We equip the workshops of the state technical colleges and buy by open tender. Trainees solder connectors and leads by hand with uneven results, so we need a benchtop soldering robot that turns its iron and feeds its own wire.

1. 400 machines a year.
2. Working travel of 300 x 300 mm, and 100 mm in height down to the table's face.
3. Speed of 600 mm/s across and 400 mm/s vertically. The tip returns to a taught point within 0.05 mm.
4. The iron can approach a joint from any side, through 360 degrees at 300 degrees/s, without the tip leaving the joint.
5. Work with its fixture weighs up to 8 kg. Our fixtures screw to M4 holes on a 20 mm grid. The turning head takes 2 kg of tooling.
6. Tip at up to 450 °C, and earthed. It presses with no more than 6 N, even where a board stands 3 mm high.
7. Solder wire of 0.6 and 0.8 mm at 50 mm/s, from our 1 kg reels (68 mm across, 66 mm wide, 24 mm bore). A reel lasts 9,600 joints of 15 mm of the 0.8 mm wire.
8. The tip is cleaned without an operator. Air at 4 to 8 bar is available in 6 mm tube.
9. A new iron works without reteaching.
10. The emergency stop cuts drives and heating whatever the software does. The iron must not drop.
11. 230 V mains, 350 W.
12. No more than 850 mm wide, 700 mm deep and 900 mm high in any position, and 70 kg.
13. Solder splashes must not reach guides or drives.
14. Guides, bearings and motors in standard sizes that several makers offer. Our technicians have hand tools only.
15. Taught at the bench, without a computer.

# The design

## What has to move, and how hard

The table and its saddle weigh about 1.2 kg, so Y moves 9.2 kg with full work. I estimate the head with feeder and reel at 8 kg, so X moves 10 kg with tooling. The lifted part is about 2.1 kg plus 2 kg, or 40 N. An acceleration of 4 m/s² reaches 600 mm/s in 45 mm, which suits 300 mm of travel.

## A bridge over a moving table

| Choice | Taken | Rejected, and why |
|---|---|---|
| Layout | Fixed bridge; table moves in Y, head in X | Moving bridge: about 19 kg x 4 m/s² + 10 N friction = 86 N, over the 60 N of the axis drive |
| | | Jointed arm: 0.05 mm at 400 mm reach is 0.007°, an eighth of a microstep (0.056°), so it needs backlash-free reducers |
| Beam | On two columns | On one: 100 N at the end of 540 mm sags 0.03 mm, against 0.002 mm at mid-span |
| X and Y drive | Belt, 60 mm a turn, 600 rpm | Screw of 20 mm lead: 1,800 rpm, where a 24 V stepper has little torque left |
| Z drive | Ball screw, 20 mm lead | The same belt: 40 N x 9.55 mm = 0.38 N m, more than the motor's 0.32 N m brake holds |

The beam is a box 97 mm high and 51 mm deep. X and Y are built alike, each with two size 15 rails 57 mm apart, four blocks, a 15 mm belt and a NEMA 23 stepper. One rail lies against a milled shoulder. The other has 1 mm of room and is set by the carriage, so the two cannot fight.

## Keeping solder off the guides

A fixed roof covers the Y rails. The saddle reaches round it through a 9 mm slot on each side, with 1 mm above and below its 7 mm wings. The X carriage reaches round the beam cover in the same way.

The iron's two small rails would lie open above the joint. A bent shield on the mount plate covers them from below, in front and at the sides, and adds nothing to the floating weight there. Its front edge stands 6 mm up before the cross plate, which floats 4.5 mm, so at least 1.5 mm always overlap.

## Lifting without dropping

The 20 mm screw runs back easily: 40 N gives 0.13 N m at the motor. A spring brake on the motor therefore shuts when power goes. It holds 2π x 0.32 / 0.02 = 100 N.

## A tip that stays on the joint

The iron leans 7°, with its tip on the axis of a 12 mm shaft. Turning the shaft changes the approach and leaves the tip in place. Two 6001 bearings in one bore carry the shaft. A loose dog between flag and pins allows 371° from stop to stop, enough for a full turn but not for winding up the lead.

The iron floats 4.5 mm on two size 9 rails. About 0.4 kg of floating parts and at most 1.2 N of spring give 5.2 N. Extra tooling must be screwed to the mount plate, which does not float.

The iron's 14 mm shank fits a reamed bore and its head rests on the holder, so a new iron's shank stands where the old one's did.

## Feeding two wire sizes

The knurled drive roller has a radius of 8.7 mm and the grooved pinch roller 9.3 mm, on axes 18 mm apart when they touch. That puts 0.6 mm wire exactly in line with the guides, and 0.8 mm wire 0.1 mm off.

## Force and torque

| Axis | Needed | Continuous | Peak |
|---|---|---|---|
| Y | 9.2 x 4 + 10 = 47 N | 60 N | 125 N |
| X | 10 x 4 + 10 = 50 N | 60 N | 125 N |
| Z | 40 + (4.1 + 3 for the rotor) x 4 + 10 = 78 N | 110 N | 330 N |
| R | 2 kg at 50 mm, 60 rad/s²: 0.3 N m | 0.6 N m | 1.2 N m |
| Feed | 5 N x 8.7 mm = 0.04 N m | 0.2 N m | 0.4 N m |

The softest link is the shaft. The tip hangs 359 mm below the lower bearing, and 1 N sideways moves it about 0.07 mm.

## Pieces for 400 machines a year

Long pieces of constant section justify their own extrusion dies. Most of the rest is cut from plate, bar and sheet, which needs no moulds.

| Pieces | Material | Process and what it asks |
|---|---|---|
| Base sides, front, columns, beam, Y bed, covers, saddle, carriage, R housing, feeder box | 6063-T6 | Extruded, sawn; 0.5 mm of stock where rails, blocks or bearings sit |
| Cross members | S235 bar | Sawn, drilled, zinc plated |
| Head plates, slide, iron mount, table | 6061-T6 | Milled, mostly from two sides |
| Deck, floor, head cover, cleaner | DC01 | Laser cut, bent where needed, powder coated |
| Flags, stop dog, link | 304 | Laser cut, some bent |
| Splash shield | 5052-H32 | Laser cut, bent |
| Shaft | Hardened steel | Turned, ground, flats milled |
| Feed rollers; gears | C45; brass | Turned and knurled; hobbed |
| Guide bush | Phosphor bronze | Turned |
| Wire guides | Acetal | Turned |

Motors, rails, belts, ball screw, bearings, drivers, supplies, iron, pendant and air parts are bought.

## Stop, heat and cables

One contact of the stop button is in series with a relay's coil. That relay feeds all five drivers, and its second contact drops the heater's relay. The temperature controller has its own supply, an 8 A fuse and a separate over-temperature cut-out.

Seven cables reach the head through a 25-link drag chain. The iron's lead and the wire tube hang in free loops, which keeps their sideways pull low.

## Building and servicing

The base is dowelled and bolted first. The Y axis follows on its bed, then the left column, the complete beam and the right column. Head, iron, feeder, cleaner and temperature controller follow. Each deck half is held by two screws at the rear, and the head cover by five. The X belt's jaws are reached through holes in the head's back plate, once the beam cover has been slid out sideways.

## Check against the brief

- **Volume:** no moulds needed; not costed. The R housing takes only 400 x 48 mm = 19 m of profile a year, so its die must be weighed against milling.
- **Travel:** missed in width. The axes give 300 x 300 mm, but the full width is free only with the cleaner unscrewed. The cleaner stands in the left 22 mm, so work beside it is reached over 277 mm at most, and over less when the needle points that way. X must travel about 83 mm further, 23 mm for the cleaner and 60 mm for the needle and its tube, on a wider frame. Only 850 - 770 = 80 mm of width is free, so the feed tube must also swing out less; the frame and the tube's path have to be worked out. The height is met: the lowest 1 mm of Z only presses the tip on the table, so the upper limit lies 1 mm into the 3 mm of overrun, and the tip rises 101 - 1 = 100 mm above the table.
- **Speed:** to be tested, Z above all, at 1,200 rpm on 24 V.
- **0.05 mm return:** to be tested. Friction of 10 N holds a belt axis back 0.015 mm, and the slender shaft adds to that. The pull of lead and tube may thus vary by (0.05 - 0.015) / 0.07 = 0.5 N; beyond that the shaft must be thicker. The steppers have no encoders, so lost steps show only at homing.
- **Turning iron:** 360° met by 371° between stops; speed and tip runout to be tested. The float follows the iron's 7° lean, so each millimetre of it moves the tip 0.12 mm off the shaft's axis, and the 4 mm over a 3 mm board 0.5 mm. How X and Y make up for this in a turn has to be worked out.
- **8 kg, 2 kg and M4 grid:** the forces above are met, and the table has 64 holes. Tooling of 2 kg hung 50 mm off the axis bends the shaft and can move the tip by about 0.25 mm, so the tooling must be balanced about the axis or the shaft thickened, and accuracy then tested.
- **450 °C and earthing:** 150 W heater and earthed tip; to be tested.
- **6 N:** 5.2 N calculated. At the table 1 mm of float is used, and a further 3 mm still fits. The pull of lead and tube and the small rails' drag must stay within the other 0.8 N; to be tested.
- **Wire:** 330°/s on 8.7 mm gives 50 mm/s; slip to be tested. The reel's 930 g are about 250 m, or 16,700 joints against 9,600: met.
- **Cleaning:** an air jet within X travel, with a 6 mm inlet; effect to be tested. The regulator takes 8 bar; the jointed hose's limit has to be asked of its maker.
- **New iron:** to be tested. Tip length and runout vary, so the maker's tolerances must be obtained or a tip gauge added.
- **Stop:** missed. The button cuts the power, and 100 N holds 40 N, but the cut rests on one unmonitored relay, and X and Y can coast as far as their soft pads. A safety relay with doubled, monitored contacts, worked by both contacts of the button, must cut drives and heater instead; how it switches the drives' 10 A and where it fits in the base have to be worked out. A clear guard must keep hands from the axes, its door locked until they stand and the drives dead while it is open; the guard's room, mass and use in loading and teaching have to be worked out. A sign on the head cover warns of the tip, which stays hot. Moving down at 400 mm/s, the iron runs on 7.1 x 0.4² / (2 x 60) = 0.009 m, plus its way while the brake closes, still to be worked out.
- **350 W:** met by calculation. Drives at 240 W, controller at 24 W and heater at 150 W would make 414 W if all peaked together, so the motion board pauses the heater through the link cable while the axes accelerate. That leaves 240 + 24 = 264 W, or 264 / 0.85 = 311 W from the mains with supplies of 85% efficiency. At steady speed the axes take 2 x 10 N x 0.6 m/s + 50 N x 0.4 m/s = 32 W, and I estimate the motors' own heat at 40 W; the Z brake takes 6 W. With the heater on, that is (32 + 40 + 6 + 24 + 150) / 0.85 = 296 W.
- **Size:** met as drawn, about 770 x 620 x 780 mm against 850 x 700 x 900 mm. The width includes the feed tube swinging out at the right end; fixed parts take 724 mm.
- **Mass:** met as drawn, about 60 kg; the wider frame and the guard have 70 - 60 = 10 kg left.
- **Splashes:** the motors sit in base, beam and head or behind the feeder's plate; the guides and the belts are covered, the iron's small rails by a shield that overlaps the float by at least 6 - 4.5 = 1.5 mm; to be tested.
- **Standard parts and hand tools:** standard sizes met. Hand tools are to be tested, since the bearings of the idlers and the lower one of the ball screw are pressed in.
- **Teaching:** met as drawn, by pendant; how to teach with the guard in place is still open.

The model that follows doesn't have the longer X travel, the safety relay or the guard yet, and can't be released before all three are in it.

design.py (build123d, millimetres) builds the pieces and their assembly, and ends with product, the parts list, where each made piece names the folder of its shop programs. Its other words: bodies: what moves as one, the first standing still; joins: how the copies of a body hold; joints: a tree, each at 0 in the pose drawn; holds_by: the pair that keeps a setting, or hand, or load; stops: copies that meet at the end of a range; loops: pins that close a linkage; couples: gears, screws, belts and cables; followers: pushed along until they touch; springs: their two ends; cables: drawn only; order: each copy with the way it comes from, and how far; show: about six seconds of the product at work; pushed: stays until it is moved on; carries: the load of its use; yearly: how many are made in a year; spec: the ratings, loads, sizes and flows of such a product; drives: what moves each axis; tools: tool points with their payload; unit: two parts of one bought reducer or screw. Part 1 of 6:

FILE: design.py
"""Benchtop gantry soldering robot, 300 x 300 x 100 mm, with a turning iron and a wire feeder."""

import math
from functools import cache

from build123d import *


RIGHT, LEFT, BACK, FRONT, UP, DOWN = (1, 0, 0), (-1, 0, 0), (0, 1, 0), (0, -1, 0), (0, 0, 1), (0, 0, -1)
SIDES = (-1, 1)

# ---------------------------------------------------------------- screws (ISO 261, 273, 4762, 7045, 10642)
PITCH = {2.5: 0.45, 3: 0.5, 4: 0.7, 5: 0.8, 6: 1, 8: 1.25}
TAP_DRILL = {2.5: 2.05, 3: 2.5, 4: 3.3, 5: 4.2, 6: 5, 8: 6.8}
CLEAR = {2.5: 2.9, 3: 3.4, 4: 4.5, 5: 5.5, 6: 6.6, 8: 9}
COUNTERBORE = {3: 6.2, 4: 7.8, 5: 9.5, 6: 10.5, 8: 14.5}
CAP_HEAD = {2.5: 4.5, 3: 5.5, 4: 7, 5: 8.5, 6: 10, 8: 13}
HEX_KEY = {2.5: 2, 3: 2.5, 4: 3, 5: 4, 6: 5, 8: 6}
PAN_HEAD = {3: (5.6, 2.4), 4: (8, 3.1)}
SUNK_HEAD = 2.24  # head diameter over thread diameter
STANDOFF_D, STANDOFF_L, STUD_D, STUD_L = 4.2, 8, 4, 10  # self-clinching standoff M3 and flush stud M4
CLINCH = {3: (4.2, 6.3, 1.5), 4: (5.4, 7.9, 2)}  # self-clinching nuts: hole, body, height
SHIM = 0.3  # DIN 988; chosen from 0.1 to 0.5, so that the thrust bearings are nipped and the wave washer has its height
LEAD_IN = 0.4  # chamfer at seats and shaft ends
RING_PRESS = 0.015  # of a bearing in its seat
REAM, REAM_TAIL = 0.2, 1.5  # a dowel's hole is drilled so much smaller, and so much deeper if it is blind
DOWEL_PRESS = 0.025  # a dowel's pressed end is so much thicker than its hole
SLOT_TRAVEL, SLOT_PLAY = 1, 0.02  # the second dowel of a pair stands in a slot that points at the first: so much longer, and so much wider than the dowel
SEAT_STOCK = 0.5  # the profiles have so much more on the faces that are milled for rails, blocks and bearings

# ---------------------------------------------------------------- base
BASE_W, BASE_D, BASE_H, FOOT_H = 540, 545, 105, 20
DECK = FOOT_H + BASE_H
PLATE, SEAM, DECK_GAP = 3, 0.2, 0.8  # deck and floor sheet; gap round them; gap ahead of the deck, which is held at its bent rear end
NOSE_D, SLOPE, PLINTH, PLINTH_TOP, NOSE_WALL, END_T = 55, 37, 10, 52, 4, 1.5
NOSE_WEB, NOSE_FLOOR = 10, 40  # rear web of the front profile, and where the floor begins
NOSE_PORTS = [(16, 26), (6, 57.5), (6, 76), (50, 116)]  # y, z of the end plates' screws
BUTTON_X, STOP_X = (-73.5, -25, 23.5, 72, 144.5), 205
BUTTON_HOLE, STOP_HOLE = 19.2, 22.3
REAR_T = 2
SIDE_W, SIDE_L = 25, BASE_D - NOSE_D - REAR_T
INNER = BASE_W / 2 - SIDE_W
TEE_AT, TEE_MOUTH, TEE_W, TEE_LIP, TEE_DEPTH = 13.5, 7, 13, 2.5, 8  # T-slot on top of the side members
FLOOR_LEDGE, CROSS_LEDGE = (13, 6), (18, 8)  # width, thickness
CROSS_W, CROSS_H, CROSS_Y = 40, 20, (75, 195, 445)
CROSS_Z = DECK - PLATE - CROSS_H
CROSS_END, CROSS_SINK, CROSS_PIN_DEPTH = 235.5, 6, 13
CROSS_BOLTS, CROSS_PINS = ([(s * CROSS_END, k * d) for s in SIDES for k in SIDES] for d in (5.5, 15))
PINNED_CROSS = (CROSS_Y[0], CROSS_Y[2])  # dowels square these two to the sides, and the Y bed to them
NOSE_BOLT_X, NOSE_BOLT_Z = (-190, -70, 70, 190), 111
FLOOR_SCREW_X, FLOOR_SCREW_Y, FLOOR_FRONT_SCREWS = 238, (80, 230, 380, 520), [(-100, 47.5), (100, 47.5)]
FEET = [(s * 200, y) for s in SIDES for y in (85, 500)]
REAR_SCREWS = [(s * (BASE_W - SIDE_W) / 2, z) for s in SIDES for z in (32, 106)]
DECK_FLANGE, DECK_SCREW_X, DECK_SCREW_Z = 20, (85, 225), 112  # each half of the deck lifts off after two screws in the rear panel
FAN_AT, FAN_PITCH, FAN_T, INLET_AT, INLET_CUT, IO_AT = (-130, 70), 50, 25, (165, 68), (47.5, 27.5), (90, 68)  # x, z in the rear panel
LINK_AT = (-70, 68)  # socket of the stop line to the temperature controller
PORT_AT, DSUB_PITCH, JACK_POST = (115, 72), 25, 5  # y, z of the pendant's D-sub 9 in the right side
DSUB_REAR, DSUB_CUT = (19.3, 10.7, 2.6), (20.2, 11.4, 3.2)  # rear shell of IEC 60807-3 size 1, and its cut-out
DECK_SOCKETS, GX12_HOLE, GX16_HOLE = [(-229.5, 234), (229.5, 234)], 12.2, 16.2
AIR_HOLES, GROMMET = [(-197, 270), (-193, 412)], (6, 12, 16)  # bore, which closes round the tube, hole, rim

# ---------------------------------------------------------------- electrics on their tray
TRAY_W, TRAY_Y, TRAY_T, TRAY_RISE, TRAY_FOOT = 430, (110, 428), 2, 12, 16
TRAY_TOP = FOOT_H + PLATE + TRAY_RISE
TRAY_STUDS = [(s * 224, y) for s in SIDES for y in (120, 400)]
BIG_DRIVER, BIG_DRIVERS = (76, 118, 34), [(-155, 175), (-70, 175), (66, 175)]  # X, Y, Z; all screws and terminals lie beside the deck strip
SMALL_DRIVER, SMALL_DRIVERS = (55, 86, 21), [(133, 180), (189, 180)]  # R, feed
SUPPLY, SUPPLY_AT, SUPPLY_HOLES = (215, 115, 30), (90, 355), (150, 50)
SUPPLY_PLATE, SUPPLY_EARS = (170, 70), (20, 139)  # it lifts out with the supply
RELAY, RELAY_AT = (30, 68, 36), (-97, 262)  # it lies along x, as the terminal strip does
STRIP, STRIP_AT = (22, 70, 16), (-168, 262)
VALVE_AT, VALVE_BODY, VALVE_HOLES = (150, 263), (44, 27, 18), [(s * 17.5, 9) for s in SIDES]  # 3/2, G1/8
VALVE_PORTS, G_EIGHTH, ELBOW_AXIS, ELBOW_REACH = [(-8, -1), (0, 1), (8, -1)], (9.73, 0.907), 14, 21  # supply, outlet, exhaust: along, side
TRAY_EARTHS = {"tray": (202, 262), "supply": (186, 262)}  # each earth wire has a stud of its own at each end
REAR_EARTHS = {to: (x, 48) for to, x in (("mains", 200), ("to tray", 215), ("to frame", 230), ("to right deck", 120), ("to left deck", -200))}
DECK_EARTH, FRAME_EARTH, LOCK_WASHER, LUG_T = (200, 505), 210, 0.5, 0.8
BOARD, BOARD_AT, BOARD_HOLES, BOARD_T, BOARD_CORNER = (130, 110), (-132, 345), (120, 100), 1.6, 2
BOARD_PLUGS = {"X": (-44, -48), "Y": (-26, -48), "Z": (-8, -48), "R": (10, -48), "feed": (28, -48), "relay": (45, -48), "pendant": (58, -26), "stop": (58, -7), "valve": (58, 8), "pause": (58, 18), "power": (58, 28),
               "fan": (44, 48), "rear": (24, 48), "wire": (4, 48), "head": (-12, 48), "X home": (-28, 48), "Y home": (-44, 48), "left": (-58, 28), "right": (-58, 9), "buttons": (-58, -20)}
BOARD_Z = TRAY_TOP - TRAY_T + STANDOFF_L

# ---------------------------------------------------------------- bridge
COLUMN_W, COLUMN_D, COLUMN_Y, COLUMN_H, CAP_T = 28, 80, 397, 572, 2
COLUMN_WALLS = (7, 5, 11)  # inner, outer, front and rear
COLUMN_GROOVES, GROOVE = (14, 66), 1.5
COLUMN_BOLTS = [(y, z) for y in (417, 457) for z in (33, 106)]
COLUMN_PINS = [(437, z) for z in (33, 106)]
DUCT_LOW, DUCT_HIGH = ((437, 68), (32, 40)), ((453.5, 562), (19, 44))  # cable ways: y, z and size
CAP_SCREWS = (4.5, 75.5)
BEAM_H, BEAM_Z, BEAM_SEAT, BEAM_LIP, BEAM_WALL = 97, 542.5, 426, (14, 3), 4
BEAM_D = COLUMN_Y + COLUMN_D - BEAM_SEAT
BEAM_BOLTS = [(s * t, h) for s in SIDES for t, h in ((37, -12), (36, -43))]  # across, below the rail seat
BEAM_PINS = [(s * 44, -4) for s in SIDES]
BEAM_EXIT, MOTOR_WINDOW, MOTOR_BAY = ((-165, 453.5), (34, 19)), 59, (-52, 30)  # the bay has room for the X motor's plug
COVER_L, COVER_H, COVER_Y, COVER_Z, COVER_WALL, COVER_BEVEL = 598, 77, 388, 543.5, 2.5, (5, 9)
COVER_GROOVES, COVER_GROOVE_PITCH, COVER_GROOVE = 7, 3.6, (1.2, 0.7)
COVER_SCREWS = [(s * 294, z) for s in SIDES for z in (-19, 19)]
GUARD_W, GUARD_D, GUARD_T, GUARD_SCREW = 66, 16, 1.2, 40  # over the X motor's tail, open at both ends
HOOK_AT, HOOK_W, HOOK_OUT, HOOK_UP, HOOK_DOWN, HOOK_T, HOOK_SCREWS = (430, 438), 20, 31, 18, 34, 3, (-14, -26)

# ---------------------------------------------------------------- belt axis, the same for X and Y
# Its frame: x along the travel from the motor, y across, z up from the rail seat.
Y_MOTOR, X_MOTOR = 505, -214.5
BED_T, TROUGH_W, TROUGH_D = 6, 24, 3
RAIL_GAUGE, RAIL_ROOM, BLOCK_SPAN = 57, 1, 68  # one rail lies against its shoulder; the other has room, and is set by the carriage
# length, width, height, hole pitch, holes, counterbore depth; block: top, gap, width, length, steel length, holes along, across, depth
RAIL_15 = (425, 15, 10, 40, 11, 4.5, 16, 4, 32, 42, 26.7, 20, 25, 4)
RAIL_12 = (190, 12, 8, 25, 8, 4.5, 13, 3, 27, 34.7, 21.7, 15, 20, 3.5)
RAIL_9 = (50, 9, 6.5, 20, 3, 3.5, 10, 2, 20, 28.9, 18.9, 10, 15, 3)
BLOCK_TOP = RAIL_15[6]
NEMA_23 = (56.4, 56, 47.14, 38.1, 1.6, 8, 21)  # side, length, hole pitch, pilot, its height, shaft, its length
NEMA_17 = (42.3, 40, 31, 22, 2, 5, 24)
BRAKE_MOTOR, BRAKE = (*NEMA_23[:6], 15), (48, 14)  # the spring brake on its tail, across and long
BELT_PITCH, BELT_W, BELT_SPAN, PULLEY_TEETH, BELT_MID = 3, 15, 420, 20, 6.5  # HTD 900-3M-15
BELT_LAND, BELT_BACK, BELT_TOOTH = 0.38, 0.85, (1.14, 1.8, 1)  # from the pitch line; tooth depth, root and tip width
GT2 = (2, 6, 0.25, 0.38, (0.75, 1.2, 0.7))  # pitch, width, land, back and tooth of the R belt
BELT_R = PULLEY_TEETH * BELT_PITCH / (2 * math.pi)
PULLEY_FLANGE, PULLEY_FACE, IDLER_D, IDLER_EYE = 23, 15.6, 16, 9.5
BEARING_685, IDLER_SPACER = (5, 11, 5), 1.5
IDLER_RINGS = [BLOCK_TOP - k * (BEARING_685[2] + IDLER_SPACER) for k in (2, 1)]
BRACKET_ARM, BRACKET_FOOT, BRACKET_TOP, BRACKET_EAR = (-7, 18), (14, 26, 50), 23, 7
BRACKET_SCREWS, BELT_TAKE_UP = [(BELT_SPAN + 20, s * 18) for s in SIDES], 2.5
CARRIAGE_L, JAW_L, JAW_FOOT, JAW_SCREWS = 97, 24, 1, (7, 4.2, 15)  # jaw screws: along, toothed jaw, plain jaw
BACKING_T = 9
BACKING_Y = BELT_R + BELT_BACK + BACKING_T / 2
TRAVEL, OVERRUN, TRAVEL_START = 300, 3, 43
RAIL_MIDDLE = TRAVEL_START + TRAVEL / 2
X_AT, Y_AT = 204, 219
STOP_BLOCK, STOP_PAD, STOP_ACROSS, STOP_SCREWS = (10, 22, 23.5), (11, 19, 7), 23.5, 11  # two soft pads at each end meet the carriage above its blocks
STOP_REACH = TRAVEL / 2 + OVERRUN + CARRIAGE_L / 2 + STOP_PAD[0] + STOP_BLOCK[0] / 2
STOPS = [(RAIL_MIDDLE + end * STOP_REACH, s * STOP_ACROSS) for end in SIDES for s in SIDES]
SENSOR_PITCH, SENSOR_BASE, SENSOR_AT, SENSOR_WAY = 15, 3, 377, 395
FLAG_T, FLAG_AT, FLAG_PITCH, FLAG_ACROSS, FLAG_DROP = 1, 34, 20, 4.8, 11.5

# ---------------------------------------------------------------- Y housing and table
Y_W, Y_H, Y_FRONT, Y_REAR = 115, 33, 56, 536
Y_LEDGE, Y_WALL, Y_LIP, Y_ROOF = 3.5, (3, 9.5), (7.5, 8.5), 2
Y_END_LOW, Y_END_HIGH, Y_BOLT_X, Y_BOLT_SINK = (43.5, 5), (53.75, 28.75), 48, 5.3  # end screws: across, over the deck
SADDLE_T, SADDLE_STEP, SADDLE_WING, SADDLE_CHEEK = 8, (45.5, 49), (10.5, 17.5), (59, 68)
SADDLE_L, SADDLE_NOTCH = 110, (74, 3.5)  # the stop pads enter the notches
Y_PIN = (Y_BOLT_X, 12)  # the bed's dowel in a cross member
TABLE, TABLE_T, TABLE_TOP, TABLE_GRID, TABLE_HOLES = 150, 8, 171, 20, 8
TABLE_SCREWS = [(a * 63.5, b * 20) for a in SIDES for b in SIDES]

# ---------------------------------------------------------------- head
# Its frame: x from the head's middle, y from the back plate's front face, z from the underside.
HEAD_Y, HEAD_Z = 377, 486
HEAD_W, HEAD_H, HEAD_FRONT, HEAD_R, SKIN = 110, 282, 92, 10, 1.2
HEAD_IN = HEAD_W / 2 - SKIN
BACK_T, BOTTOM_T = 10, 8
BACK_RELIEF = (0.5, 30)  # a side, and how far down: the back plate narrows under the welded lid, where the coated cover cannot spring
CARRIAGE_T, CARRIAGE_FLANGE, CARRIAGE_BOLTS = 10, 10, [(s * 34, z) for s in SIDES for z in (13, 102)]
CARRIAGE_PINS = [(s * 12, z) for s, (_, z) in zip(SIDES, CARRIAGE_BOLTS)]
COVER_SCREW_Z, LID_SCREW, BOTTOM_SCREW_X, BOTTOM_PIN_X = (30, 146, 240), (40, BACK_T / 2), (-30, 0, 30), 42
ARM_PAD, ARM_PAD_RAMP = (138, 248), 4  # the feeder's bracket sits on the back plate itself, in a notch of the cover
SHAFT_AT, SHAFT_D, SHAFT_Z = (-20, -65), 12, (-70, 195)
BUSH_FLANGE, BUSH_BODY, BUSH_SCREWS = (35, 4), 18, 13.5
Z_UP, Z_DOWN, Z_SPARE = 4, 97, 2  # the upper limit lies so far under the top buffer
Z_RAIL_MIDDLE, Z_BLOCKS = 117, (150, 185)
SCREW_AT, SCREW_D, SCREW_LEAD, BUFFER, BUFFER_PITCH = (24, -29), 12, 20, (8, 10), 22  # ball screw 1220
BEARING_686, BEARING_708, BEARING_6001 = (6, 13, 5), (8, 22, 7), (12, 28, 8)
TAIL_FLOAT = 1  # the screw's lower journal slides in its bearing, and its shoulder stands so far clear
THRUST_W, THRUST_D, THRUST_Z, THRUST_LIP, THRUST_EYE = 32, 43, 162, 3, 18  # fixed bearing block
THRUST_H = THRUST_LIP + 2 * BEARING_708[2]
THRUST_CAP_T, THRUST_CAP_SCREWS, THRUST_BOLTS = 3, (25, 20), (22, 8)  # screws on one diagonal, dowels on the other
MOUNT_D, MOUNT_T, MOUNT_Z, MOUNT_BOLTS, MOUNT_PINS = 58, 8, 202, 18, 33  # Z motor plate
COUPLING, COUPLING_Z, JOURNAL, LOCKNUT = (20, 20), 186, (6, 8), (12.5, 6)  # the locknut passes the coupling's journal
SHELF_X, SHELF_Y, SHELF_Z, SHELF_T = (-39, 51), (-86.5, -13.3), 128, 8  # carries nut and R motor
SHELF_TOP = SHELF_Z + SHELF_T
NUT_D, NUT_L, NUT_FLANGE, NUT_SCREWS = 24, 24, (40, 30, 10), (27.7, 16)
SLIDE_X, SLIDE_T, SLIDE_TOP, SLIDE_NOTCH = (-47, 7), 8, 197, -5.2  # the notch meets the top buffer
SLIDE_FACE = -RAIL_12[6] - SLIDE_T
SLIDE_SINK = 5  # the heads of the blocks' screws lie well under the R housing's flange
HOUSING_W, HOUSING_H, HOUSING_FLANGE, HOUSING_EYE = 38, 48, (54, 8), 24
HOUSING_TOP, HOUSING_SEAT = SHELF_TOP + HOUSING_H, HOUSING_H - 5
SPACER_L = HOUSING_SEAT - 2 * BEARING_6001[2]
WAVE_WASHER = (23, 27.6, 0.3, 1.4)  # bore, outside, strip, fitted height; it preloads both bearings with 40 N
HOUSING_BOLTS = [(SHAFT_AT[0] + s * 23, z) for s in SIDES for z in (152, 176)]
SHELF_BOLTS = [(SHAFT_AT[0] + s * 14, y) for s in SIDES for y in (-79, -35)]
R_SPAN, R_TEETH, R_BELT_Z, R_TAKE_UP = 48.3, (60, 20), 115, 2  # GT2 belt of 180
R_MOTOR_AT = (SHAFT_AT[0] + R_SPAN, SHAFT_AT[1])
R_CAP, R_CAP_BORE, R_FLAG_R, R_FLAG_T, R_FLAG_W, R_FLAG_HUB, R_FLAG_DROP = (16, 8), 4, 22, 2, 6, 22, 5
R_FLAG_Z, R_SENSOR_SINK = HOUSING_TOP + 6, (13, 7)
R_MOTOR_SOCKET = -10  # on the motor's end face, so far from its axis
DOG_D, DOG_T, DOG_TAB = 27, 5, (4, 24)  # the flag takes the stop dog along, up to one of two pins: 370 degrees from stop to stop
DOG_PIN, DOG_PIN_R, DOG_PIN_ANGLE = 3, 18.5, 30
DOG_SWING = DOG_PIN_ANGLE - math.degrees(math.asin((DOG_TAB[0] + DOG_PIN) / 2 / DOG_PIN_R))
FLAT, SHAFT_FLATS = 1, [(SHAFT_Z[0], SHAFT_Z[0] + 12.4), (R_BELT_Z + 3.5, R_BELT_Z + 12.5), (R_FLAG_Z - 1, SHAFT_Z[1])]  # for clamp, pulley and flag
Z_SENSOR_AT, Z_FLAG_SCREWS, TOP_BUFFER = (41.5, 149), [(47.5, -22), (47.5, -32)], (2.5, SLIDE_FACE + SLIDE_T / 2)
LOOP_D, LOOP_FIXED, LOOP_MOVING = 6, (-38.5, 88), (-53.5, 160)  # the slide's leads hang in a loop between clips on back plate and housing
HEAD_DUCT = ((-24, 240), (30, 22))
HOOD_D, HOOD_Z, HOOD_SCREWS = 94, 176, (22, 46)
HOOD_SOCKET = (32, 206)  # y, z of the iron's socket in the right wall
LEDGE_T, LEDGE_BOLTS, LEDGE_EXIT = 8, (-30, 47), ((16, 38), (46, 30))  # carries the chain's end and the hood

# ---------------------------------------------------------------- drag chain
CHAIN_Y, CHAIN_W, CHAIN_H, CHAIN_PITCH, CHAIN_TURN, CHAIN_MOST = 454, 30, 18, 22, 30, 34  # a link turns so far in the bend, and so far at most
CHAIN_START, CHAIN_LOWER, CHAIN_UPPER, CHAIN_SCREWS = -116, 13, 6, 14
CHAIN_FIXED, CHAIN_CARRIED = 9, 3  # the bend never reaches so many links at the fixed and the moving end
CHAIN_BEND = 180 // CHAIN_TURN
CHAIN_TURNS = [0] * CHAIN_LOWER + [CHAIN_TURN] * CHAIN_BEND + [0] * CHAIN_UPPER
CHAIN_ROLLING = range(CHAIN_FIXED, len(CHAIN_TURNS) - CHAIN_CARRIED)
CHAIN_RISE = sum(CHAIN_PITCH * math.sin(math.radians(k * CHAIN_TURN)) for k in range(CHAIN_BEND))
CHANNEL_X, CHANNEL_Y, CHANNEL_LIP = (-140, 245), (437, 480), 8  # it begins behind the feed motor's path
CHANNEL_SCREWS = [(x, 473) for x in (-100, 50, 200)]
BEAM_TOP = BEAM_Z + BEAM_H / 2
CHAIN_Z = BEAM_TOP + SKIN + CHAIN_H / 2
CHAIN_END = CHAIN_START + (CHAIN_LOWER - CHAIN_UPPER - 1) * CHAIN_PITCH
LEDGE_TOP = CHAIN_Z + CHAIN_RISE - CHAIN_H / 2 - HEAD_Z

# ---------------------------------------------------------------- iron
# Its frame: origin at the tip, z up the iron, y toward the mount plate. The tip lies on the R axis.
TIP_Z, IRON_LEAN, IRON_TURN = 267, 7, 4
MOUNT_FACE, IRON_PLATE_T, IRON_PLATE_W, IRON_PLATE_Z, IRON_TAB = 32, 7, 94, (86.5, 137, 168), 18
IRON_SLOT, IRON_SPARE = ((-18, 139), (24, 4)), [(-42, 133), (42, 133)]
SHIELD_T, SHIELD_HALF, SHIELD_LOW, SHIELD_BACK = 1, 48, 85, 100  # splash shield: sheet, half its inner width, its inner floor, top of its rear leg
SHIELD_LIP, SHIELD_SCREWS = (13, 103), [(s * 15, 94) for s in SIDES]  # y and top of the lip before the cross plate
IRON_GAUGE, IRON_BLOCK_Z = 67, 111.5
CLAMP_X, CLAMP_FRONT, CLAMP_Z, CLAMP_EAR, CLAMP_SLIT = (-29, 17.5), 9, (149, 169), (-37.5, 6), 1.5
CLAMP_SCREW_X, CLAMP_SCREW_Z = (-33.5, 12.5), (153.5, 164.5)
CLAMP_RECESS, CLAMP_PIN = ((-18, -9.5), 7), (3, 160)  # the pin lies on the shaft's flat and stops under its step, so far above the tip
CROSS_PLATE, CROSS_LUG = (90, 29, 6), ((-33, -17), 134, 12)
CROSS_FACE = MOUNT_FACE - RAIL_9[6] - CROSS_PLATE[2]
GUIDE_AT, GUIDE_D, GUIDE_PIN, GUIDE_SEAT, FLOAT = (-24, 18), 3, (5, 1, 30), 157.5, 4.5
FLOAT_SPRING = (5, 0.4, 12, 16)  # it adds 0.2 to 1.2 N to the iron's weight
HOLDER_D, HOLDER_NOSE, HOLDER_NECK, HOLDER_Z = 34.5, 24.5, 30, (81, 90, 98, 124, 144.5)
HOLDER_SCREWS, HOLDER_SET, HOLDER_SET_Z = (105, 118), (-48, 0, 48), 111
IRON_D, IRON_HEAD, IRON_TOP, IRON_THREAD = 14, 16, 172, (12, 44, 59)  # the head rests on the holder
COLLAR_D, COLLAR_LUG, COLLAR_SCREW = 48, (16, 36), -32.5
ROD_Y, ROD_D, ROD_Z = -26, 5, (47, 119)
SWIVEL, SWIVEL_X, ROD_CLAMP_Z, NEEDLE_Z, NEEDLE_ANGLE, NEEDLE_D = 12, (-9.5, 7), (47, 56), 30, 41, 4  # the wire meets the tip 1 above its end
LINK_X, LINK_Z, LINK_W, LINK_T = -6.2, (28, 51.5), 5.6, 2

# ---------------------------------------------------------------- feeder
# Its frame: origin between the rollers, on the front face of the spool plate.
FEEDER_AT = (116, 385, 616)
SPOOL_PLATE_W, SPOOL_PLATE_T, SPOOL_PLATE_Z, SPOOL_WINDOW = 70, 8, (-31, 164), ((0, 82), (34, 48))
SPINDLE_Z, SPINDLE_D, SPINDLE_L, SPOOL = 137, 10, 70, (68, 66, 24)  # spool: flange, width, bore
SPINDLE_THREAD, KEEPER_D, KEEPER_L = 14, 13, 14  # the spool hangs behind it, and is lifted over it
FEEDER_BOLTS = [(s * 29, z) for s in SIDES for z in (64, 89.5)]
ARM_T, ARM_REACH, ARM_Z, ARM_TAB, ARM_FLANGE = 3, 45, (29, 98), (-51, 8, 118), 17  # slotted bracket
ARM_SLOTS, ARM_SLOT_X = (38.5, 64, 89.5), (-57, 38)
BOX_W, BOX_D, BOX_Z, BOX_FRONT, BOX_SIDE, LID_T = 68, 41, (-27, 50), 3, 6, 4
LID_RIB, RIB_SCREW_X = (54, 8, 6), 22  # lid and floor are screwed to the plate, and the box slides off to the front
BOX_PLAY = 0.5  # the sawn box hangs from the lid, so far over the floor
LID_SCREW_Y, WINDOW, PANE = (-16, -34), (36, 17), (42, 23, 2)
ROLLER_D, ROLLER_HUB, ROLLER_BORE, WIRE_Y, WIRE_GROOVE = 18, 11, 5, -25.5, (0.8, 0.4)  # floor and depth of the V groove; it grips wire of 0.6 and 0.8
NIP = 0.3  # the drive roller's radius is so much less, and the pinch roller's more, so that the wire lies in line with the guides
PIVOT, AXLE = (5, 10, 4, 5, 8, 4), (6, 20, 5, 9.5, 10, 4.5)  # shoulder, thread and head, each across and long
ROLLER_STEPS = (10, 16, 21, 29.8)  # from the plate: hub, gear's shoulder, rim, end
GEAR_MODULE, GEAR_TEETH, GEAR_W, GEAR_BACKLASH = 0.6, 30, 5, 0.08
LEVER_W, LEVER_T, LEVER_ARM, LEVER_LIFT = 14, 9.9, 30, 2.2
PINCH_Y, PINCH_SEAT, PINCH_TIP, PINCH_SHOULDER, PINCH_KNOB = -5, 13, 14.2, 24, (47, 15, 11)
PINCH_SPRING = (5, 0.7, 7, 14.5)  # 16 N on the wire
CABLE_BUSH = (3, 7, 9)  # bore, hole, rim
CLIP_Z, CLIP_REACH, LEAD_D = -4, 10.5, 5  # holds the iron's lead at the plate's edge
GUIDE_BORE, GUIDE_NOSE, WIRE_SENSOR_SCREW, WIRE_SENSOR_WAY = 8, 8, -13, (-14, 38.5)
WIRE_SENSOR_H = 8

# ---------------------------------------------------------------- cleaner, temperature controller, pendant
CLEANER_AT, CLEANER_W, CLEANER_D, CLEANER_H, CLEANER_FOOT = (-193, 250), 48, 90, 98, 19
CLEANER_MOUTH = (26, 72, 24)  # wide, back, down
CLEANER_SCREWS, CLEANER_SPARE = ([(s * 17, y) for s in SIDES for y in (-out, CLEANER_D + out)] for out in (6.5, 14))
CLEANER_VENTS = [(x, 91) for x in (0, 5, 10)] + [(x, 85.5) for x in (2.5, 7.5)]
HOSE_ROOT, REGULATOR_SCREWS = (-4, 17), [(s * 7, 78) for s in SIDES]
DROSS_X, DROSS_Y, DROSS_H, DROSS_TAB = (-24, 22.5), (32, 88.5), 34, 11  # the tray reaches the rear wall
BAFFLE_Z, BAFFLE_SLOPE, BAFFLE_L = 58, 32, 41  # it roofs the air tube's way through the deck, and sheds into the tray
HOSE, HOSE_TAP = [(-4, -10, 17), (-3, -20, 19), (-3, -29, 25), (-2, -35, 34), (-1, -37, 44), (0, -38, 56), (0, -37, 69), (1, -33, 81), (1, -23, 90), (2, -10, 92)], 4
STATION_AT, STATION_W, STATION_H, STATION_D, STATION_T = (-348, 305, 121), 94, 232, 120, 1.5
STATION_LIP, STATION_FACE_SCREWS = 13, [(s * 40, z) for s in SIDES for z in (10, 145, 222)]
STATION_LID_SCREWS, STATION_FEET = [(-39, 25), (-39, 95)], [(s * 39, y) for s in SIDES for y in (13, 107)]
DISPLAY, DISPLAY_Z, KEY_X, KEY_Z, KEY_D, ROCKER_AT, ROCKER_CUT = (52, 33), 177.5, (-16, 0, 16), 146, 10, (24, 81), (13, 19.2)
STATION_INLET, STATION_SOCKET, STATION_LINK = (-8, 40), (-15, 190), (-15, 160)
HEAT_SUPPLY, HEAT_SUPPLY_AT, HEAT_SUPPLY_HOLES = (51, 102, 30), (62, 96), (44, 95)  # y, z on the right wall
HEAT_BOARD, HEAT_BOARD_AT, HEAT_BOARD_HOLES = (92, 64), (62, 188), (84, 56)
HEAT_PLUGS = {"power": (-32, 25), "iron": (38, 0), "display": (-38, -6), "keys": (-16, -25), "link": (-38, 10)}
STATION_EARTHS = {to: (x, 60) for to, x in (("station mains", -20), ("to lid", -5), ("to face", 10), ("to tip", 25))}
LID_EARTH, FACE_EARTH = (50, 70), (-20, 40)
HANGER_Y, HANGER_Z, HANGER_T = (318, 474), (258, 350), 3
HANGER_SCREWS, HANGER_BOLTS = [(y, z) for y in (345, 385) for z in (274, 343)], [(y, z) for y in (437, 458) for z in (275, 333)]
PENDANT_AT, PENDANT_L, PENDANT_HEAD, PENDANT_GRIP, PENDANT_H, PENDANT_SEAM = (158, 82), 211, 110, 78, 30, 13
PENDANT_EYE = ((44, 20, 6), (26, 12))  # it hangs on the hook by this loop

# ---------------------------------------------------------------- where the groups stand
WORLD = Location()
PANEL = Location(Plane((0, SLOPE / 2, DECK - SLOPE / 2), RIGHT, (0, -1, 1)))
Y_AXIS = Location(Plane((0, Y_MOTOR, DECK + BED_T), FRONT, UP))
X_AXIS = Location(Plane((X_MOTOR, BEAM_SEAT, BEAM_Z), RIGHT, FRONT))
AXES = {"Y": Y_AXIS, "X": X_AXIS}
CARRIAGES = {"Y": Y_AXIS * Pos(Y_AT, 0, 0), "X": X_AXIS * Pos(X_AT, 0, 0)}
HEAD_X = X_MOTOR + X_AT
HEAD = Pos(HEAD_X, HEAD_Y, HEAD_Z)
R_AXIS = (HEAD_X + SHAFT_AT[0], HEAD_Y + SHAFT_AT[1])
IRON = Pos(*R_AXIS, TIP_Z) * Rot(0, 0, IRON_TURN) * Rot(IRON_LEAN, 0, 0)
FEEDER = Pos(*FEEDER_AT)
CLEANER = Pos(*CLEANER_AT, DECK)
STATION = Pos(*STATION_AT)
PENDANT = Pos(*PENDANT_AT, DECK)
VALVE = Pos(*VALVE_AT, TRAY_TOP) * Rot(0, 0, 180)
CUT = Mode.SUBTRACT


# ================================================================ sketch and feature helpers
def at_x(x):
    """Sketch plane with y across and z up; it extrudes toward +x."""
    return Plane.YZ.offset(x)


def at_y(y):
    """Sketch plane with x across and z up; it extrudes toward -y."""
    return Plane.XZ.offset(-y)


def at_z(z):
    return Plane.XY.offset(z)


def facing(point, way, across=None):
    """A place whose z points that way."""
    return Location(Plane(point, across or (BACK if abs(way[0]) > 0.9 else RIGHT), way) if across or not (way[0] and way[1]) else Plane(point, z_dir=way))


def against(way):
    return tuple(-v for v in way)


def grid(a, b, about=(0, 0)):
    return [(about[0] + i * a / 2, about[1] + k * b / 2) for i in SIDES for k in SIDES]


def on_x(x, points):
    return [(x, y, z) for y, z in points]


def on_y(y, points):
    return [(x, y, z) for x, z in points]


def on_z(z, points):
    return [(x, y, z) for x, y in points]


def mirrored(half, between=()):
    """A whole outline from its right half, and what lies between the halves."""
    return [*half, *between, *[(-p[0], *p[1:]) for p in half[::-1] if p[0]]]


class Outline(BaseSketchObject):
    """A polygon through (x, y); a third number rounds that corner."""

    def __init__(self, points, mode=Mode.ADD):
        corners, edges = [], []
        for before, here, after in zip(points[-1:] + points[:-1], points, points[1:] + points[:1]):
            p = Vector(*here[:2])
            if len(here) < 3 or not here[2]:
                corners.append([p])
                continue
            a, b = (Vector(*before[:2]) - p).normalized(), (Vector(*after[:2]) - p).normalized()
            half = math.radians(a.get_angle(b)) / 2
            corners.append([p + a * (here[2] / math.tan(half)), p + (a + b).normalized() * (here[2] / math.sin(half) - here[2]), p + b * (here[2] / math.tan(half))])
        for corner, following in zip(corners, corners[1:] + corners[:1]):
            if len(corner) == 3:
                edges.append(Edge.make_three_point_arc(*corner))
            if (corner[-1] - following[0]).length > 1e-6:
                edges.append(Edge.make_line(corner[-1], following[0]))
        face = Face(Wire(edges))
        super().__init__(face if face.normal_at().Z > 0 else -face, 0, None, mode)


class Panel(Outline):
    """A rectangle between two x and two y, with round corners."""

    def __init__(self, xs, ys, r=0, mode=Mode.ADD):
        super().__init__([(xs[0], ys[0], r), (xs[1], ys[0], r), (xs[1], ys[1], r), (xs[0], ys[1], r)], mode)


class Strip(Outline):
    """The section of bent sheet, which lies to the left of a path of square bends; r is the inside radius."""

    def __init__(self, path, t, r=None):
        r, ways = r or t, [(Vector(*b) - Vector(*a)).normalized() for a, b in zip(path, path[1:])]
        near, far = [], []
        for p, a, b in zip(path, [None, *ways], [*ways, None]):
            left = sum((Vector(-w.Y, w.X) for w in (a, b) if w is not None), Vector()) * t
            radii = (0, 0) if a is None or b is None else (r + t, r) if a.cross(b).Z > 0 else (r, r + t)
            near.append((*p, radii[0]))
            far.append((p[0] + left.X, p[1] + left.Y, radii[1]))
        super().__init__(near + far[::-1])


def span(size, middle=0):
    return (middle - size / 2, middle + size / 2)


def block(xs, ys, zs, mode=Mode.ADD):
    with Locations((sum(xs) / 2, sum(ys) / 2, sum(zs) / 2)):
        Box(abs(xs[1] - xs[0]), abs(ys[1] - ys[0]), abs(zs[1] - zs[0]), mode=mode)


def pegs(points, way, d, length, mode=Mode.ADD):
    with Locations(*[facing(p, way) for p in points]):
        Cylinder(d / 2, length, align=(Align.CENTER, Align.CENTER, Align.MIN), mode=mode)


def holes(points, way, d, depth):
    pegs(points, way, d, depth, CUT)


def tapped(points, way, m, depth, blind=False):
    """Threads at their major diameter; a blind one is drilled three pitches deeper."""
    holes(points, way, m, depth)
    if blind:
        holes(points, way, TAP_DRILL[m], depth + 3 * PITCH[m])


def reamed(points, way, d, depth, blind=False):
    """Holes H7 for dowels."""
    holes(points, way, d, depth)
    if blind:
        holes(points, way, d - REAM, depth + REAM_TAIL)


def hole_and_slot(pair, way, d, depth, blind=False):
    """For two dowels: the first one's hole locates, and the second one's slot takes up the scatter of their distance."""
    reamed(pair[:1], way, d, depth, blind)
    with BuildSketch(Plane(pair[1], Vector(pair[1]) - Vector(pair[0]), way)) as slot:
        SlotCenterToCenter(SLOT_TRAVEL, d + SLOT_PLAY)
    extrude(slot.sketch, amount=depth, mode=CUT)


def counterbored(points, way, m, depth, sink):
    holes(points, way, CLEAR[m], depth)
    holes(points, way, COUNTERBORE[m], sink)


def cones(points, way, mouth, throat):
    with Locations(*[facing(p, way) for p in points]):
        Cone(mouth / 2, throat / 2, (mouth - throat) / 2, align=(Align.CENTER, Align.CENTER, Align.MIN), mode=CUT)


def countersunk(points, way, m, depth):
    holes(points, way, CLEAR[m], depth)
    cones(points, way, SUNK_HEAD * m, CLEAR[m])


def seat(point, way, d, depth):
    """A bored seat with its lead-in."""
    holes([point], way, d, depth)
    cones([point], way, d + 2 * LEAD_IN, d)


def turned(profile):
    """A solid of revolution about z from (radius, z) corners."""
    with BuildPart() as piece:
        with BuildSketch(Plane.XZ):
            Outline(profile)
        revolve(axis=Axis.Z)
    return piece.part


def ring(bore, outside, length):
    return turned([(bore / 2, 0), (outside / 2, 0), (outside / 2, length), (bore / 2, length)])


def flange_holes(size, at, along=BACK):
    """The two holes in the ends of a flanged module."""
    return [tuple(p + s * (size[1] / 2 - 4.5) * way for p, way in zip(at, along)) for s in SIDES]


def rail_holes(rail, middle=0):
    return [middle + (k - (rail[4] - 1) / 2) * rail[3] for k in range(rail[4])]


AXIS_RAIL_SCREWS = [(x, s * RAIL_GAUGE / 2) for s in SIDES for x in rail_holes(RAIL_15, RAIL_MIDDLE)]
AXIS_BLOCKS = grid(BLOCK_SPAN, RAIL_GAUGE)
AXIS_BLOCK_SCREWS = [p for at in AXIS_BLOCKS for p in grid(*RAIL_15[11:13], at)]
AXIS_JAW_SCREWS = [(s * JAW_SCREWS[0], y) for y in JAW_SCREWS[1:] for s in SIDES]
AXIS_FLAG_SCREWS = [(FLAG_AT + s * FLAG_PITCH / 2, FLAG_ACROSS) for s in SIDES]
AXIS_SENSOR_SCREWS = [(SENSOR_AT + s * SENSOR_PITCH / 2, 0) for s in SIDES]
BLOCK_GRIP = 4.8  # metal under the heads of the block screws
AXIS_STOP_SCREWS = [(x, y + s * STOP_SCREWS / 2) for x, y in STOPS for s in SIDES]
STOP_GRIP = STOP_BLOCK[2] - 4
# Dowels: diameter, length, and how deep they are pressed in
CROSS_DOWEL, COLUMN_DOWEL, BED_DOWEL, BEAM_DOWEL = (6, 20, CROSS_LEDGE[1]), (6, 20, 13), (6, 20, 10), (5, 16, 9)
CARRIAGE_DOWEL, HEAD_DOWEL, DOG_DOWEL, CLAMP_DOWEL = (4, 16, 9), (4, 16, 7), (DOG_PIN, 10, 5), (CLAMP_PIN[0], 16, 8)
Y_PINS = [(Y_PIN[0], y + Y_PIN[1]) for y in PINNED_CROSS]
Y_BOLTS = [(s * Y_BOLT_X, y) for s in SIDES for y in CROSS_Y]
Z_RAIL_SCREWS = [(SHAFT_AT[0], z) for z in rail_holes(RAIL_12, Z_RAIL_MIDDLE)]
Z_BLOCK_SCREWS = [p for z in Z_BLOCKS for p in grid(RAIL_12[12], RAIL_12[11], (SHAFT_AT[0], z))]
Z_SENSOR_SCREWS = [(Z_SENSOR_AT[0], Z_SENSOR_AT[1] + s * SENSOR_PITCH / 2) for s in SIDES]
R_SENSOR_SCREWS = [(SHAFT_AT[0] + s * SENSOR_PITCH / 2, SHAFT_AT[1] + R_FLAG_R) for s in SIDES]
THRUST_SCREWS, THRUST_PINS = ([(SCREW_AT[0] + s * THRUST_BOLTS[0] / 2, THRUST_Z + THRUST_H / 2 + s * k * THRUST_BOLTS[1] / 2) for s in SIDES] for k in SIDES)
MOUNT_SCREWS, MOUNT_DOWELS = ([(SCREW_AT[0] + s * pitch / 2, MOUNT_Z + MOUNT_T / 2) for s in SIDES] for pitch in (MOUNT_BOLTS, MOUNT_PINS))
BOTTOM_SCREWS, BOTTOM_PINS = [(x, BOTTOM_T / 2) for x in BOTTOM_SCREW_X], [(s * BOTTOM_PIN_X, BOTTOM_T / 2) for s in SIDES]
DOG_PINS = [(SHAFT_AT[0] + s * DOG_PIN_R * math.sin(math.radians(DOG_PIN_ANGLE)), SHAFT_AT[1] - DOG_PIN_R * math.cos(math.radians(DOG_PIN_ANGLE))) for s in SIDES]
ARM_SCREWS = [(BACK_T / 2, z) for z in COVER_SCREW_Z[1:]]
BUSH_HOLES = [(SHAFT_AT[0] + s * BUSH_SCREWS, SHAFT_AT[1]) for s in SIDES]
BUFFERS = [(SCREW_AT[0] + s * BUFFER_PITCH / 2, SCREW_AT[1]) for s in SIDES]
LEDGE_SCREWS = [(x, LEDGE_TOP - LEDGE_T / 2) for x in LEDGE_BOLTS]
HOOD_HOLES = [(y, LEDGE_TOP - LEDGE_T / 2) for y in HOOD_SCREWS]
CHAIN_FIXED_SCREWS = [(CHAIN_START - CHAIN_H / 2 - 4, CHAIN_Y + s * CHAIN_SCREWS / 2) for s in SIDES]
CHAIN_HEAD_SCREWS = [(CHAIN_END - CHAIN_H / 2 - 4 - HEAD_X, CHAIN_Y - HEAD_Y + s * CHAIN_SCREWS / 2) for s in SIDES]
IRON_RAIL_SCREWS = [(s * IRON_GAUGE / 2, z) for s in SIDES for z in rail_holes(RAIL_9, IRON_BLOCK_Z)]
IRON_BLOCK_SCREWS = [p for s in SIDES for p in grid(RAIL_9[12], RAIL_9[11], (s * IRON_GAUGE / 2, IRON_BLOCK_Z))]
FEED_MOTOR_SCREWS = grid(NEMA_17[2], NEMA_17[2], (-ROLLER_D / 2, 0))
RIB_Z = (LID_T - LID_RIB[2]) / 2  # of its screws, from the lid's inner face
RIB_SCREWS = [(s * RIB_SCREW_X, z + k * RIB_Z) for k, z in zip(SIDES, BOX_Z) for s in SIDES]
LID_SCREWS = [(s * (BOX_W - BOX_SIDE) / 2, y) for s in SIDES for y in LID_SCREW_Y]
MODULE_SCREWS = [p for size, places in ((BIG_DRIVER, BIG_DRIVERS), (SMALL_DRIVER, SMALL_DRIVERS)) for at in places for p in flange_holes(size, at)]
MODULE_SCREWS += flange_holes(RELAY, RELAY_AT, RIGHT) + flange_holes(STRIP, STRIP_AT, RIGHT)
VALVE_SCREWS = [(VALVE_AT[0] - x, VALVE_AT[1] - y) for x, y in VALVE_HOLES]
SUPPLY_SCREWS = flange_holes(SUPPLY_EARS, SUPPLY_AT)
DECK_SCREWS = {s: [(s * x, DECK_SCREW_Z) for x in DECK_SCREW_X] for s in SIDES}
CLEANER_NUTS = [(CLEANER_AT[0] + x, CLEANER_AT[1] + y) for x, y in CLEANER_SCREWS]
BEAM_BOLT_PLACES, BEAM_PIN_PLACES = ([(BEAM_SEAT - h, BEAM_Z + t) for t, h in places] for places in (BEAM_BOLTS, BEAM_PINS))
# Pairs of dowels, in the frame of the piece that slips onto them
CROSS_PAIRS = [on_z(0, [(x, y) for x, y in CROSS_PINS if x * s > 0]) for s in SIDES]
COLUMN_PAIRS = {size[0]: [(0, y - COLUMN_Y, z - FOOT_H) for y, z in places] for size, places in ((COLUMN_DOWEL, COLUMN_PINS), (BEAM_DOWEL, BEAM_PIN_PLACES))}
BED_PAIR = [(Y_MOTOR - y, x, Y_LEDGE) for x, y in Y_PINS]
BACK_PAIRS = [on_y(0, pair) for pair in (CARRIAGE_PINS, BOTTOM_PINS, THRUST_PINS, MOUNT_DOWELS)]
GUARD_SCREWS = [(sum(MOTOR_BAY) / 2, s * GUARD_SCREW) for s in SIDES]
HOOK_HOLES = [(HOOK_AT[0], HOOK_AT[1] + z) for z in HOOK_SCREWS]
STATION_POSTS = grid(*HEAT_SUPPLY_HOLES, HEAT_SUPPLY_AT) + grid(*HEAT_BOARD_HOLES, HEAT_BOARD_AT)

# ================================================================ base
def side_section():
    """Outer face on x = 0, inside toward +x: outline and void."""
    ledge, lip = CROSS_Z - FOOT_H, BASE_H - TEE_LIP
    mouth, slot = span(TEE_MOUTH, TEE_AT), span(TEE_W, TEE_AT)
    outline = [(0, 0), (SIDE_W, 0), (SIDE_W, PLATE), (SIDE_W + FLOOR_LEDGE[0], PLATE), (SIDE_W + FLOOR_LEDGE[0], PLATE + FLOOR_LEDGE[1]), (SIDE_W, PLATE + FLOOR_LEDGE[1]),
               (SIDE_W, ledge - CROSS_LEDGE[1]), (SIDE_W + CROSS_LEDGE[0], ledge - CROSS_LEDGE[1]), (SIDE_W + CROSS_LEDGE[0], ledge), (SIDE_W, ledge), (SIDE_W, BASE_H),
               (mouth[1], BASE_H), (mouth[1], lip), (slot[1], lip), (slot[1], BASE_H - TEE_DEPTH), (slot[0], BASE_H - TEE_DEPTH), (slot[0], lip), (mouth[0], lip), (mouth[0], BASE_H), (0, BASE_H)]
    return outline, [[(6, 22), (19, 22), (19, 76), (6, 76)]]  # the void


def side_member(pendant_port):
    outline, voids = side_section()
    own = lambda points: [(y - NOSE_D, z - FOOT_H) for y, z in points]
    with BuildPart() as side:
        with BuildSketch(at_y(SIDE_L)):
            Outline(outline)
            Outline(voids[0], CUT)
        extrude(amount=SIDE_L)
        with BuildSketch(at_x(0)):
            with Locations(*own([DUCT_LOW[0]])):
                RectangleRounded(*DUCT_LOW[1], 8)
            if pendant_port:
                with Locations(*own([PORT_AT])):
                    RectangleRounded(*DSUB_CUT)
        extrude(amount=SIDE_W, mode=CUT)
        if pendant_port:
            tapped(on_x(0, own([(PORT_AT[0] + s * DSUB_PITCH / 2, PORT_AT[1]) for s in SIDES])), RIGHT, 3, 6)
        tapped(on_x(0, own(COLUMN_BOLTS)), RIGHT, 8, 16, blind=True)
        reamed(on_x(0, own(COLUMN_PINS)), RIGHT, *COLUMN_DOWEL[::2], blind=True)
        reamed([(BASE_W / 2 - x, y + d - NOSE_D, CROSS_Z - FOOT_H) for y in PINNED_CROSS for x, d in CROSS_PINS if x > 0], DOWN, *CROSS_DOWEL[::2])
        tapped([(BASE_W / 2 - FLOOR_SCREW_X, y - NOSE_D, PLATE) for y in FLOOR_SCREW_Y], UP, 4, FLOOR_LEDGE[1])
        tapped([(BASE_W / 2 - x, y + d - NOSE_D, CROSS_Z - FOOT_H) for y in CROSS_Y for x, d in CROSS_BOLTS if x > 0], DOWN, 5, CROSS_LEDGE[1])
        tapped([(BASE_W / 2 - x, SIDE_L, z - FOOT_H) for x, z in REAR_SCREWS if x > 0], FRONT, 4, 10, blind=True)
    return side.part


def make_left_side():
    return side_member(False)


def make_right_side():
    with BuildPart() as side:
        add(mirror(side_member(True), Plane.YZ, mode=Mode.PRIVATE))
    return side.part


def nose_section():
    floor, web, knee = FOOT_H + PLATE, NOSE_D - NOSE_WEB, DECK - SLOPE
    bevel = round(NOSE_WALL * math.tan(math.radians(22.5)), 2)
    ports = [(22, floor + 6), (22, 32), (PLINTH + NOSE_WALL, 32), (PLINTH + NOSE_WALL, 56), (11, 56), (11, 63), (NOSE_WALL, 63), (NOSE_WALL, 71), (11, 71), (11, 81), (NOSE_WALL, 81)]
    return [(PLINTH, FOOT_H), (NOSE_FLOOR, FOOT_H), (NOSE_FLOOR, floor), (NOSE_D, floor), (NOSE_D, floor + 6), *ports, (NOSE_WALL, knee - bevel), (SLOPE + bevel, DECK - NOSE_WALL),
            (web, DECK - NOSE_WALL), (web, CROSS_Z), (NOSE_D, CROSS_Z), (NOSE_D, DECK), (SLOPE, DECK), (0, knee), (0, PLINTH_TOP), (PLINTH, PLINTH_TOP)]


def make_front_profile():
    half = BASE_W / 2 - END_T
    with BuildPart() as nose:
        with BuildSketch(Plane.YZ):
            Outline(nose_section())
        extrude(amount=half, both=True)
        with BuildSketch(Plane(PANEL)):
            with Locations(*[(x, 0) for x in BUTTON_X]):
                Circle(BUTTON_HOLE / 2)
            with Locations((STOP_X, 0)):
                Circle(STOP_HOLE / 2)
        extrude(amount=-NOSE_WALL - 1, mode=CUT)
        for s in SIDES:
            tapped(on_x(s * half, NOSE_PORTS), (-s, 0, 0), 4, 10, blind=True)
        tapped([(x, NOSE_D, NOSE_BOLT_Z) for x in NOSE_BOLT_X], FRONT, 5, NOSE_WEB)
        tapped(on_z(FOOT_H + PLATE, FLOOR_FRONT_SCREWS), UP, 4, 6)
    return nose.part


def make_front_end_plate():
    with BuildPart() as plate:
        with BuildSketch(Plane.YZ):
            Outline([(PLINTH, FOOT_H), (NOSE_D, FOOT_H), (NOSE_D, DECK), (SLOPE, DECK), (0, DECK - SLOPE), (0, PLINTH_TOP), (PLINTH, PLINTH_TOP)])
        extrude(amount=END_T)
        holes(on_x(0, NOSE_PORTS), RIGHT, CLEAR[4], END_T)
    return plate.part


def cross_member(front):
    with BuildPart() as bar:
        block(span(2 * (INNER - SEAM)), span(CROSS_W), (0, CROSS_H))
        counterbored(on_z(CROSS_H, CROSS_BOLTS), DOWN, 5, CROSS_H, CROSS_SINK)
        tapped([(s * Y_BOLT_X, 0, CROSS_H) for s in SIDES], DOWN, 5, CROSS_H)
        reamed(on_z(CROSS_H, [Y_PIN]), DOWN, BED_DOWEL[0], CROSS_H)
        for pair in CROSS_PAIRS:
            hole_and_slot(pair, UP, CROSS_DOWEL[0], CROSS_PIN_DEPTH, blind=True)
        if front:
            holes([(x, CROSS_W / 2, NOSE_BOLT_Z - CROSS_Z) for x in NOSE_BOLT_X], FRONT, CLEAR[5], CROSS_W)
        else:
            tapped([(FRAME_EARTH, 0, CROSS_H)], DOWN, 4, CROSS_H)
    return bar.part


def make_cross_member():
    return cross_member(False)


def make_front_cross_member():
    return cross_member(True)


def make_floor():
    with BuildPart() as floor:
        with BuildSketch():
            Panel(span(2 * (INNER - SEAM)), (NOSE_FLOOR + SEAM, BASE_D - REAR_T - SEAM), 1)
            with Locations((0, 85)), GridLocations(12, 1, 21, 1):  # air inlet
                SlotOverall(36, 4, rotation=90, mode=CUT)
        extrude(amount=PLATE)
        holes(on_z(0, [(s * FLOOR_SCREW_X, y) for s in SIDES for y in FLOOR_SCREW_Y] + FLOOR_FRONT_SCREWS), UP, CLEAR[4], PLATE)
        holes(on_z(0, FEET), UP, CLEAR[8], PLATE)
        holes(on_z(0, TRAY_STUDS), UP, STUD_D, PLATE)
    return floor.part


def make_deck_strip():  # under the Y housing
    with BuildPart() as deck:
        with BuildSketch():
            Panel(span(Y_W), (NOSE_D + DECK_GAP, BASE_D - REAR_T - SEAM), 1)
            with Locations((0, Y_MOTOR - 3)):  # for the Y motor and its plug
                RectangleRounded(MOTOR_WINDOW, MOTOR_WINDOW + 6, 3, mode=CUT)
            ends = (Y_MOTOR - SENSOR_WAY, Y_MOTOR - SENSOR_AT + SENSOR_PITCH / 2)
            with Locations((0, sum(ends) / 2)):  # for the home sensor's lead and the tips of its screws
                SlotCenterToCenter(ends[1] - ends[0], TROUGH_W, 90, mode=CUT)
        extrude(amount=PLATE)
        holes(on_z(0, Y_BOLTS), UP, CLEAR[5], PLATE)
        holes(on_z(0, Y_PINS), UP, BED_DOWEL[0] + 1, PLATE)
    return deck.part


def deck_half(s):
    (left, right), rear = sorted((s * (Y_W / 2 + SEAM), s * (INNER - SEAM))), BASE_D - REAR_T
    with BuildPart() as deck:
        with BuildSketch(at_x(left)):
            Strip([(rear, PLATE - DECK_FLANGE), (rear, PLATE), (NOSE_D + DECK_GAP, PLATE)], PLATE)
        extrude(amount=right - left)
        holes([(x, rear, z - DECK + PLATE) for x, z in DECK_SCREWS[s]], FRONT, CLINCH[4][0], PLATE)
        holes(on_z(0, [DECK_SOCKETS[s > 0]]), UP, GX12_HOLE, PLATE)
        holes([(s * DECK_EARTH[0], DECK_EARTH[1], 0)], UP, STUD_D, PLATE)
        if s < 0:
            holes(on_z(0, AIR_HOLES), UP, GROMMET[1], PLATE)
            holes(on_z(0, CLEANER_NUTS), UP, CLINCH[4][0], PLATE)
    return deck.part


def make_left_deck():
    return deck_half(-1)


def make_right_deck():
    return deck_half(1)


def make_rear_panel():
    with BuildPart() as panel:
        with BuildSketch(at_y(REAR_T)):
            Panel(span(BASE_W), (FOOT_H, DECK), 1)
            with Locations(INLET_AT):
                RectangleRounded(*INLET_CUT, 1, mode=CUT)
            for k, length in enumerate((28, 42, 52, 56, 52, 42, 28)):
                with Locations((FAN_AT[0], FAN_AT[1] + 7.5 * (k - 3))):
                    SlotOverall(length, 4.5, mode=CUT)
        extrude(amount=REAR_T)
        holes(on_y(0, REAR_SCREWS + grid(FAN_PITCH, FAN_PITCH, FAN_AT) + DECK_SCREWS[-1] + DECK_SCREWS[1]), BACK, CLEAR[4], REAR_T)
        holes(on_y(0, REAR_EARTHS.values()), BACK, STUD_D, REAR_T)
        holes(on_y(0, [LINK_AT]), BACK, GX12_HOLE, REAR_T)
        holes(on_y(0, [IO_AT]), BACK, GX16_HOLE, REAR_T)
    return panel.part


def make_tray():
    half, top = TRAY_W / 2, TRAY_RISE - TRAY_T
    with BuildPart() as tray:
        with BuildSketch(at_y(TRAY_Y[1])):
            Strip([(-half - TRAY_FOOT, 0), (-half + TRAY_T, 0), (-half + TRAY_T, top), (half - TRAY_T, top), (half - TRAY_T, 0), (half + TRAY_FOOT, 0)], TRAY_T)
        extrude(amount=TRAY_Y[1] - TRAY_Y[0])
        holes(on_z(0, TRAY_STUDS), UP, CLEAR[4], TRAY_T)
        holes(on_z(top, grid(*SUPPLY_HOLES, SUPPLY_AT)), UP, PAN_HEAD[4][0] + 2, TRAY_T)
        holes(on_z(top, grid(*BOARD_HOLES, BOARD_AT)), UP, STANDOFF_D, TRAY_T)
        holes(on_z(top, MODULE_SCREWS + SUPPLY_SCREWS), UP, CLINCH[4][0], TRAY_T)
        holes(on_z(top, VALVE_SCREWS), UP, CLINCH[3][0], TRAY_T)
        holes(on_z(top, TRAY_EARTHS.values()), UP, STUD_D, TRAY_T)
    return tray.part


def make_supply_plate():
    with BuildPart() as plate:
        with BuildSketch():
            RectangleRounded(*SUPPLY_PLATE, 3)
            RectangleRounded(SUPPLY_EARS[0], SUPPLY_EARS[1] + 3, 3)
        extrude(amount=TRAY_T)
        holes(on_z(0, grid(*SUPPLY_HOLES) + flange_holes(SUPPLY_EARS, (0, 0))), UP, CLEAR[4], TRAY_T)
    return plate.part


def circuit_board(size, pitch):
    with BuildPart() as board:
        with BuildSketch():
            RectangleRounded(*size, BOARD_CORNER)
        extrude(amount=BOARD_T)
        holes(on_z(0, grid(*pitch)), UP, 3.2, BOARD_T)
    return board.part


def make_motion_board():
    return circuit_board(BOARD, BOARD_HOLES)


def make_heater_board():
    return circuit_board(HEAT_BOARD, HEAT_BOARD_HOLES)
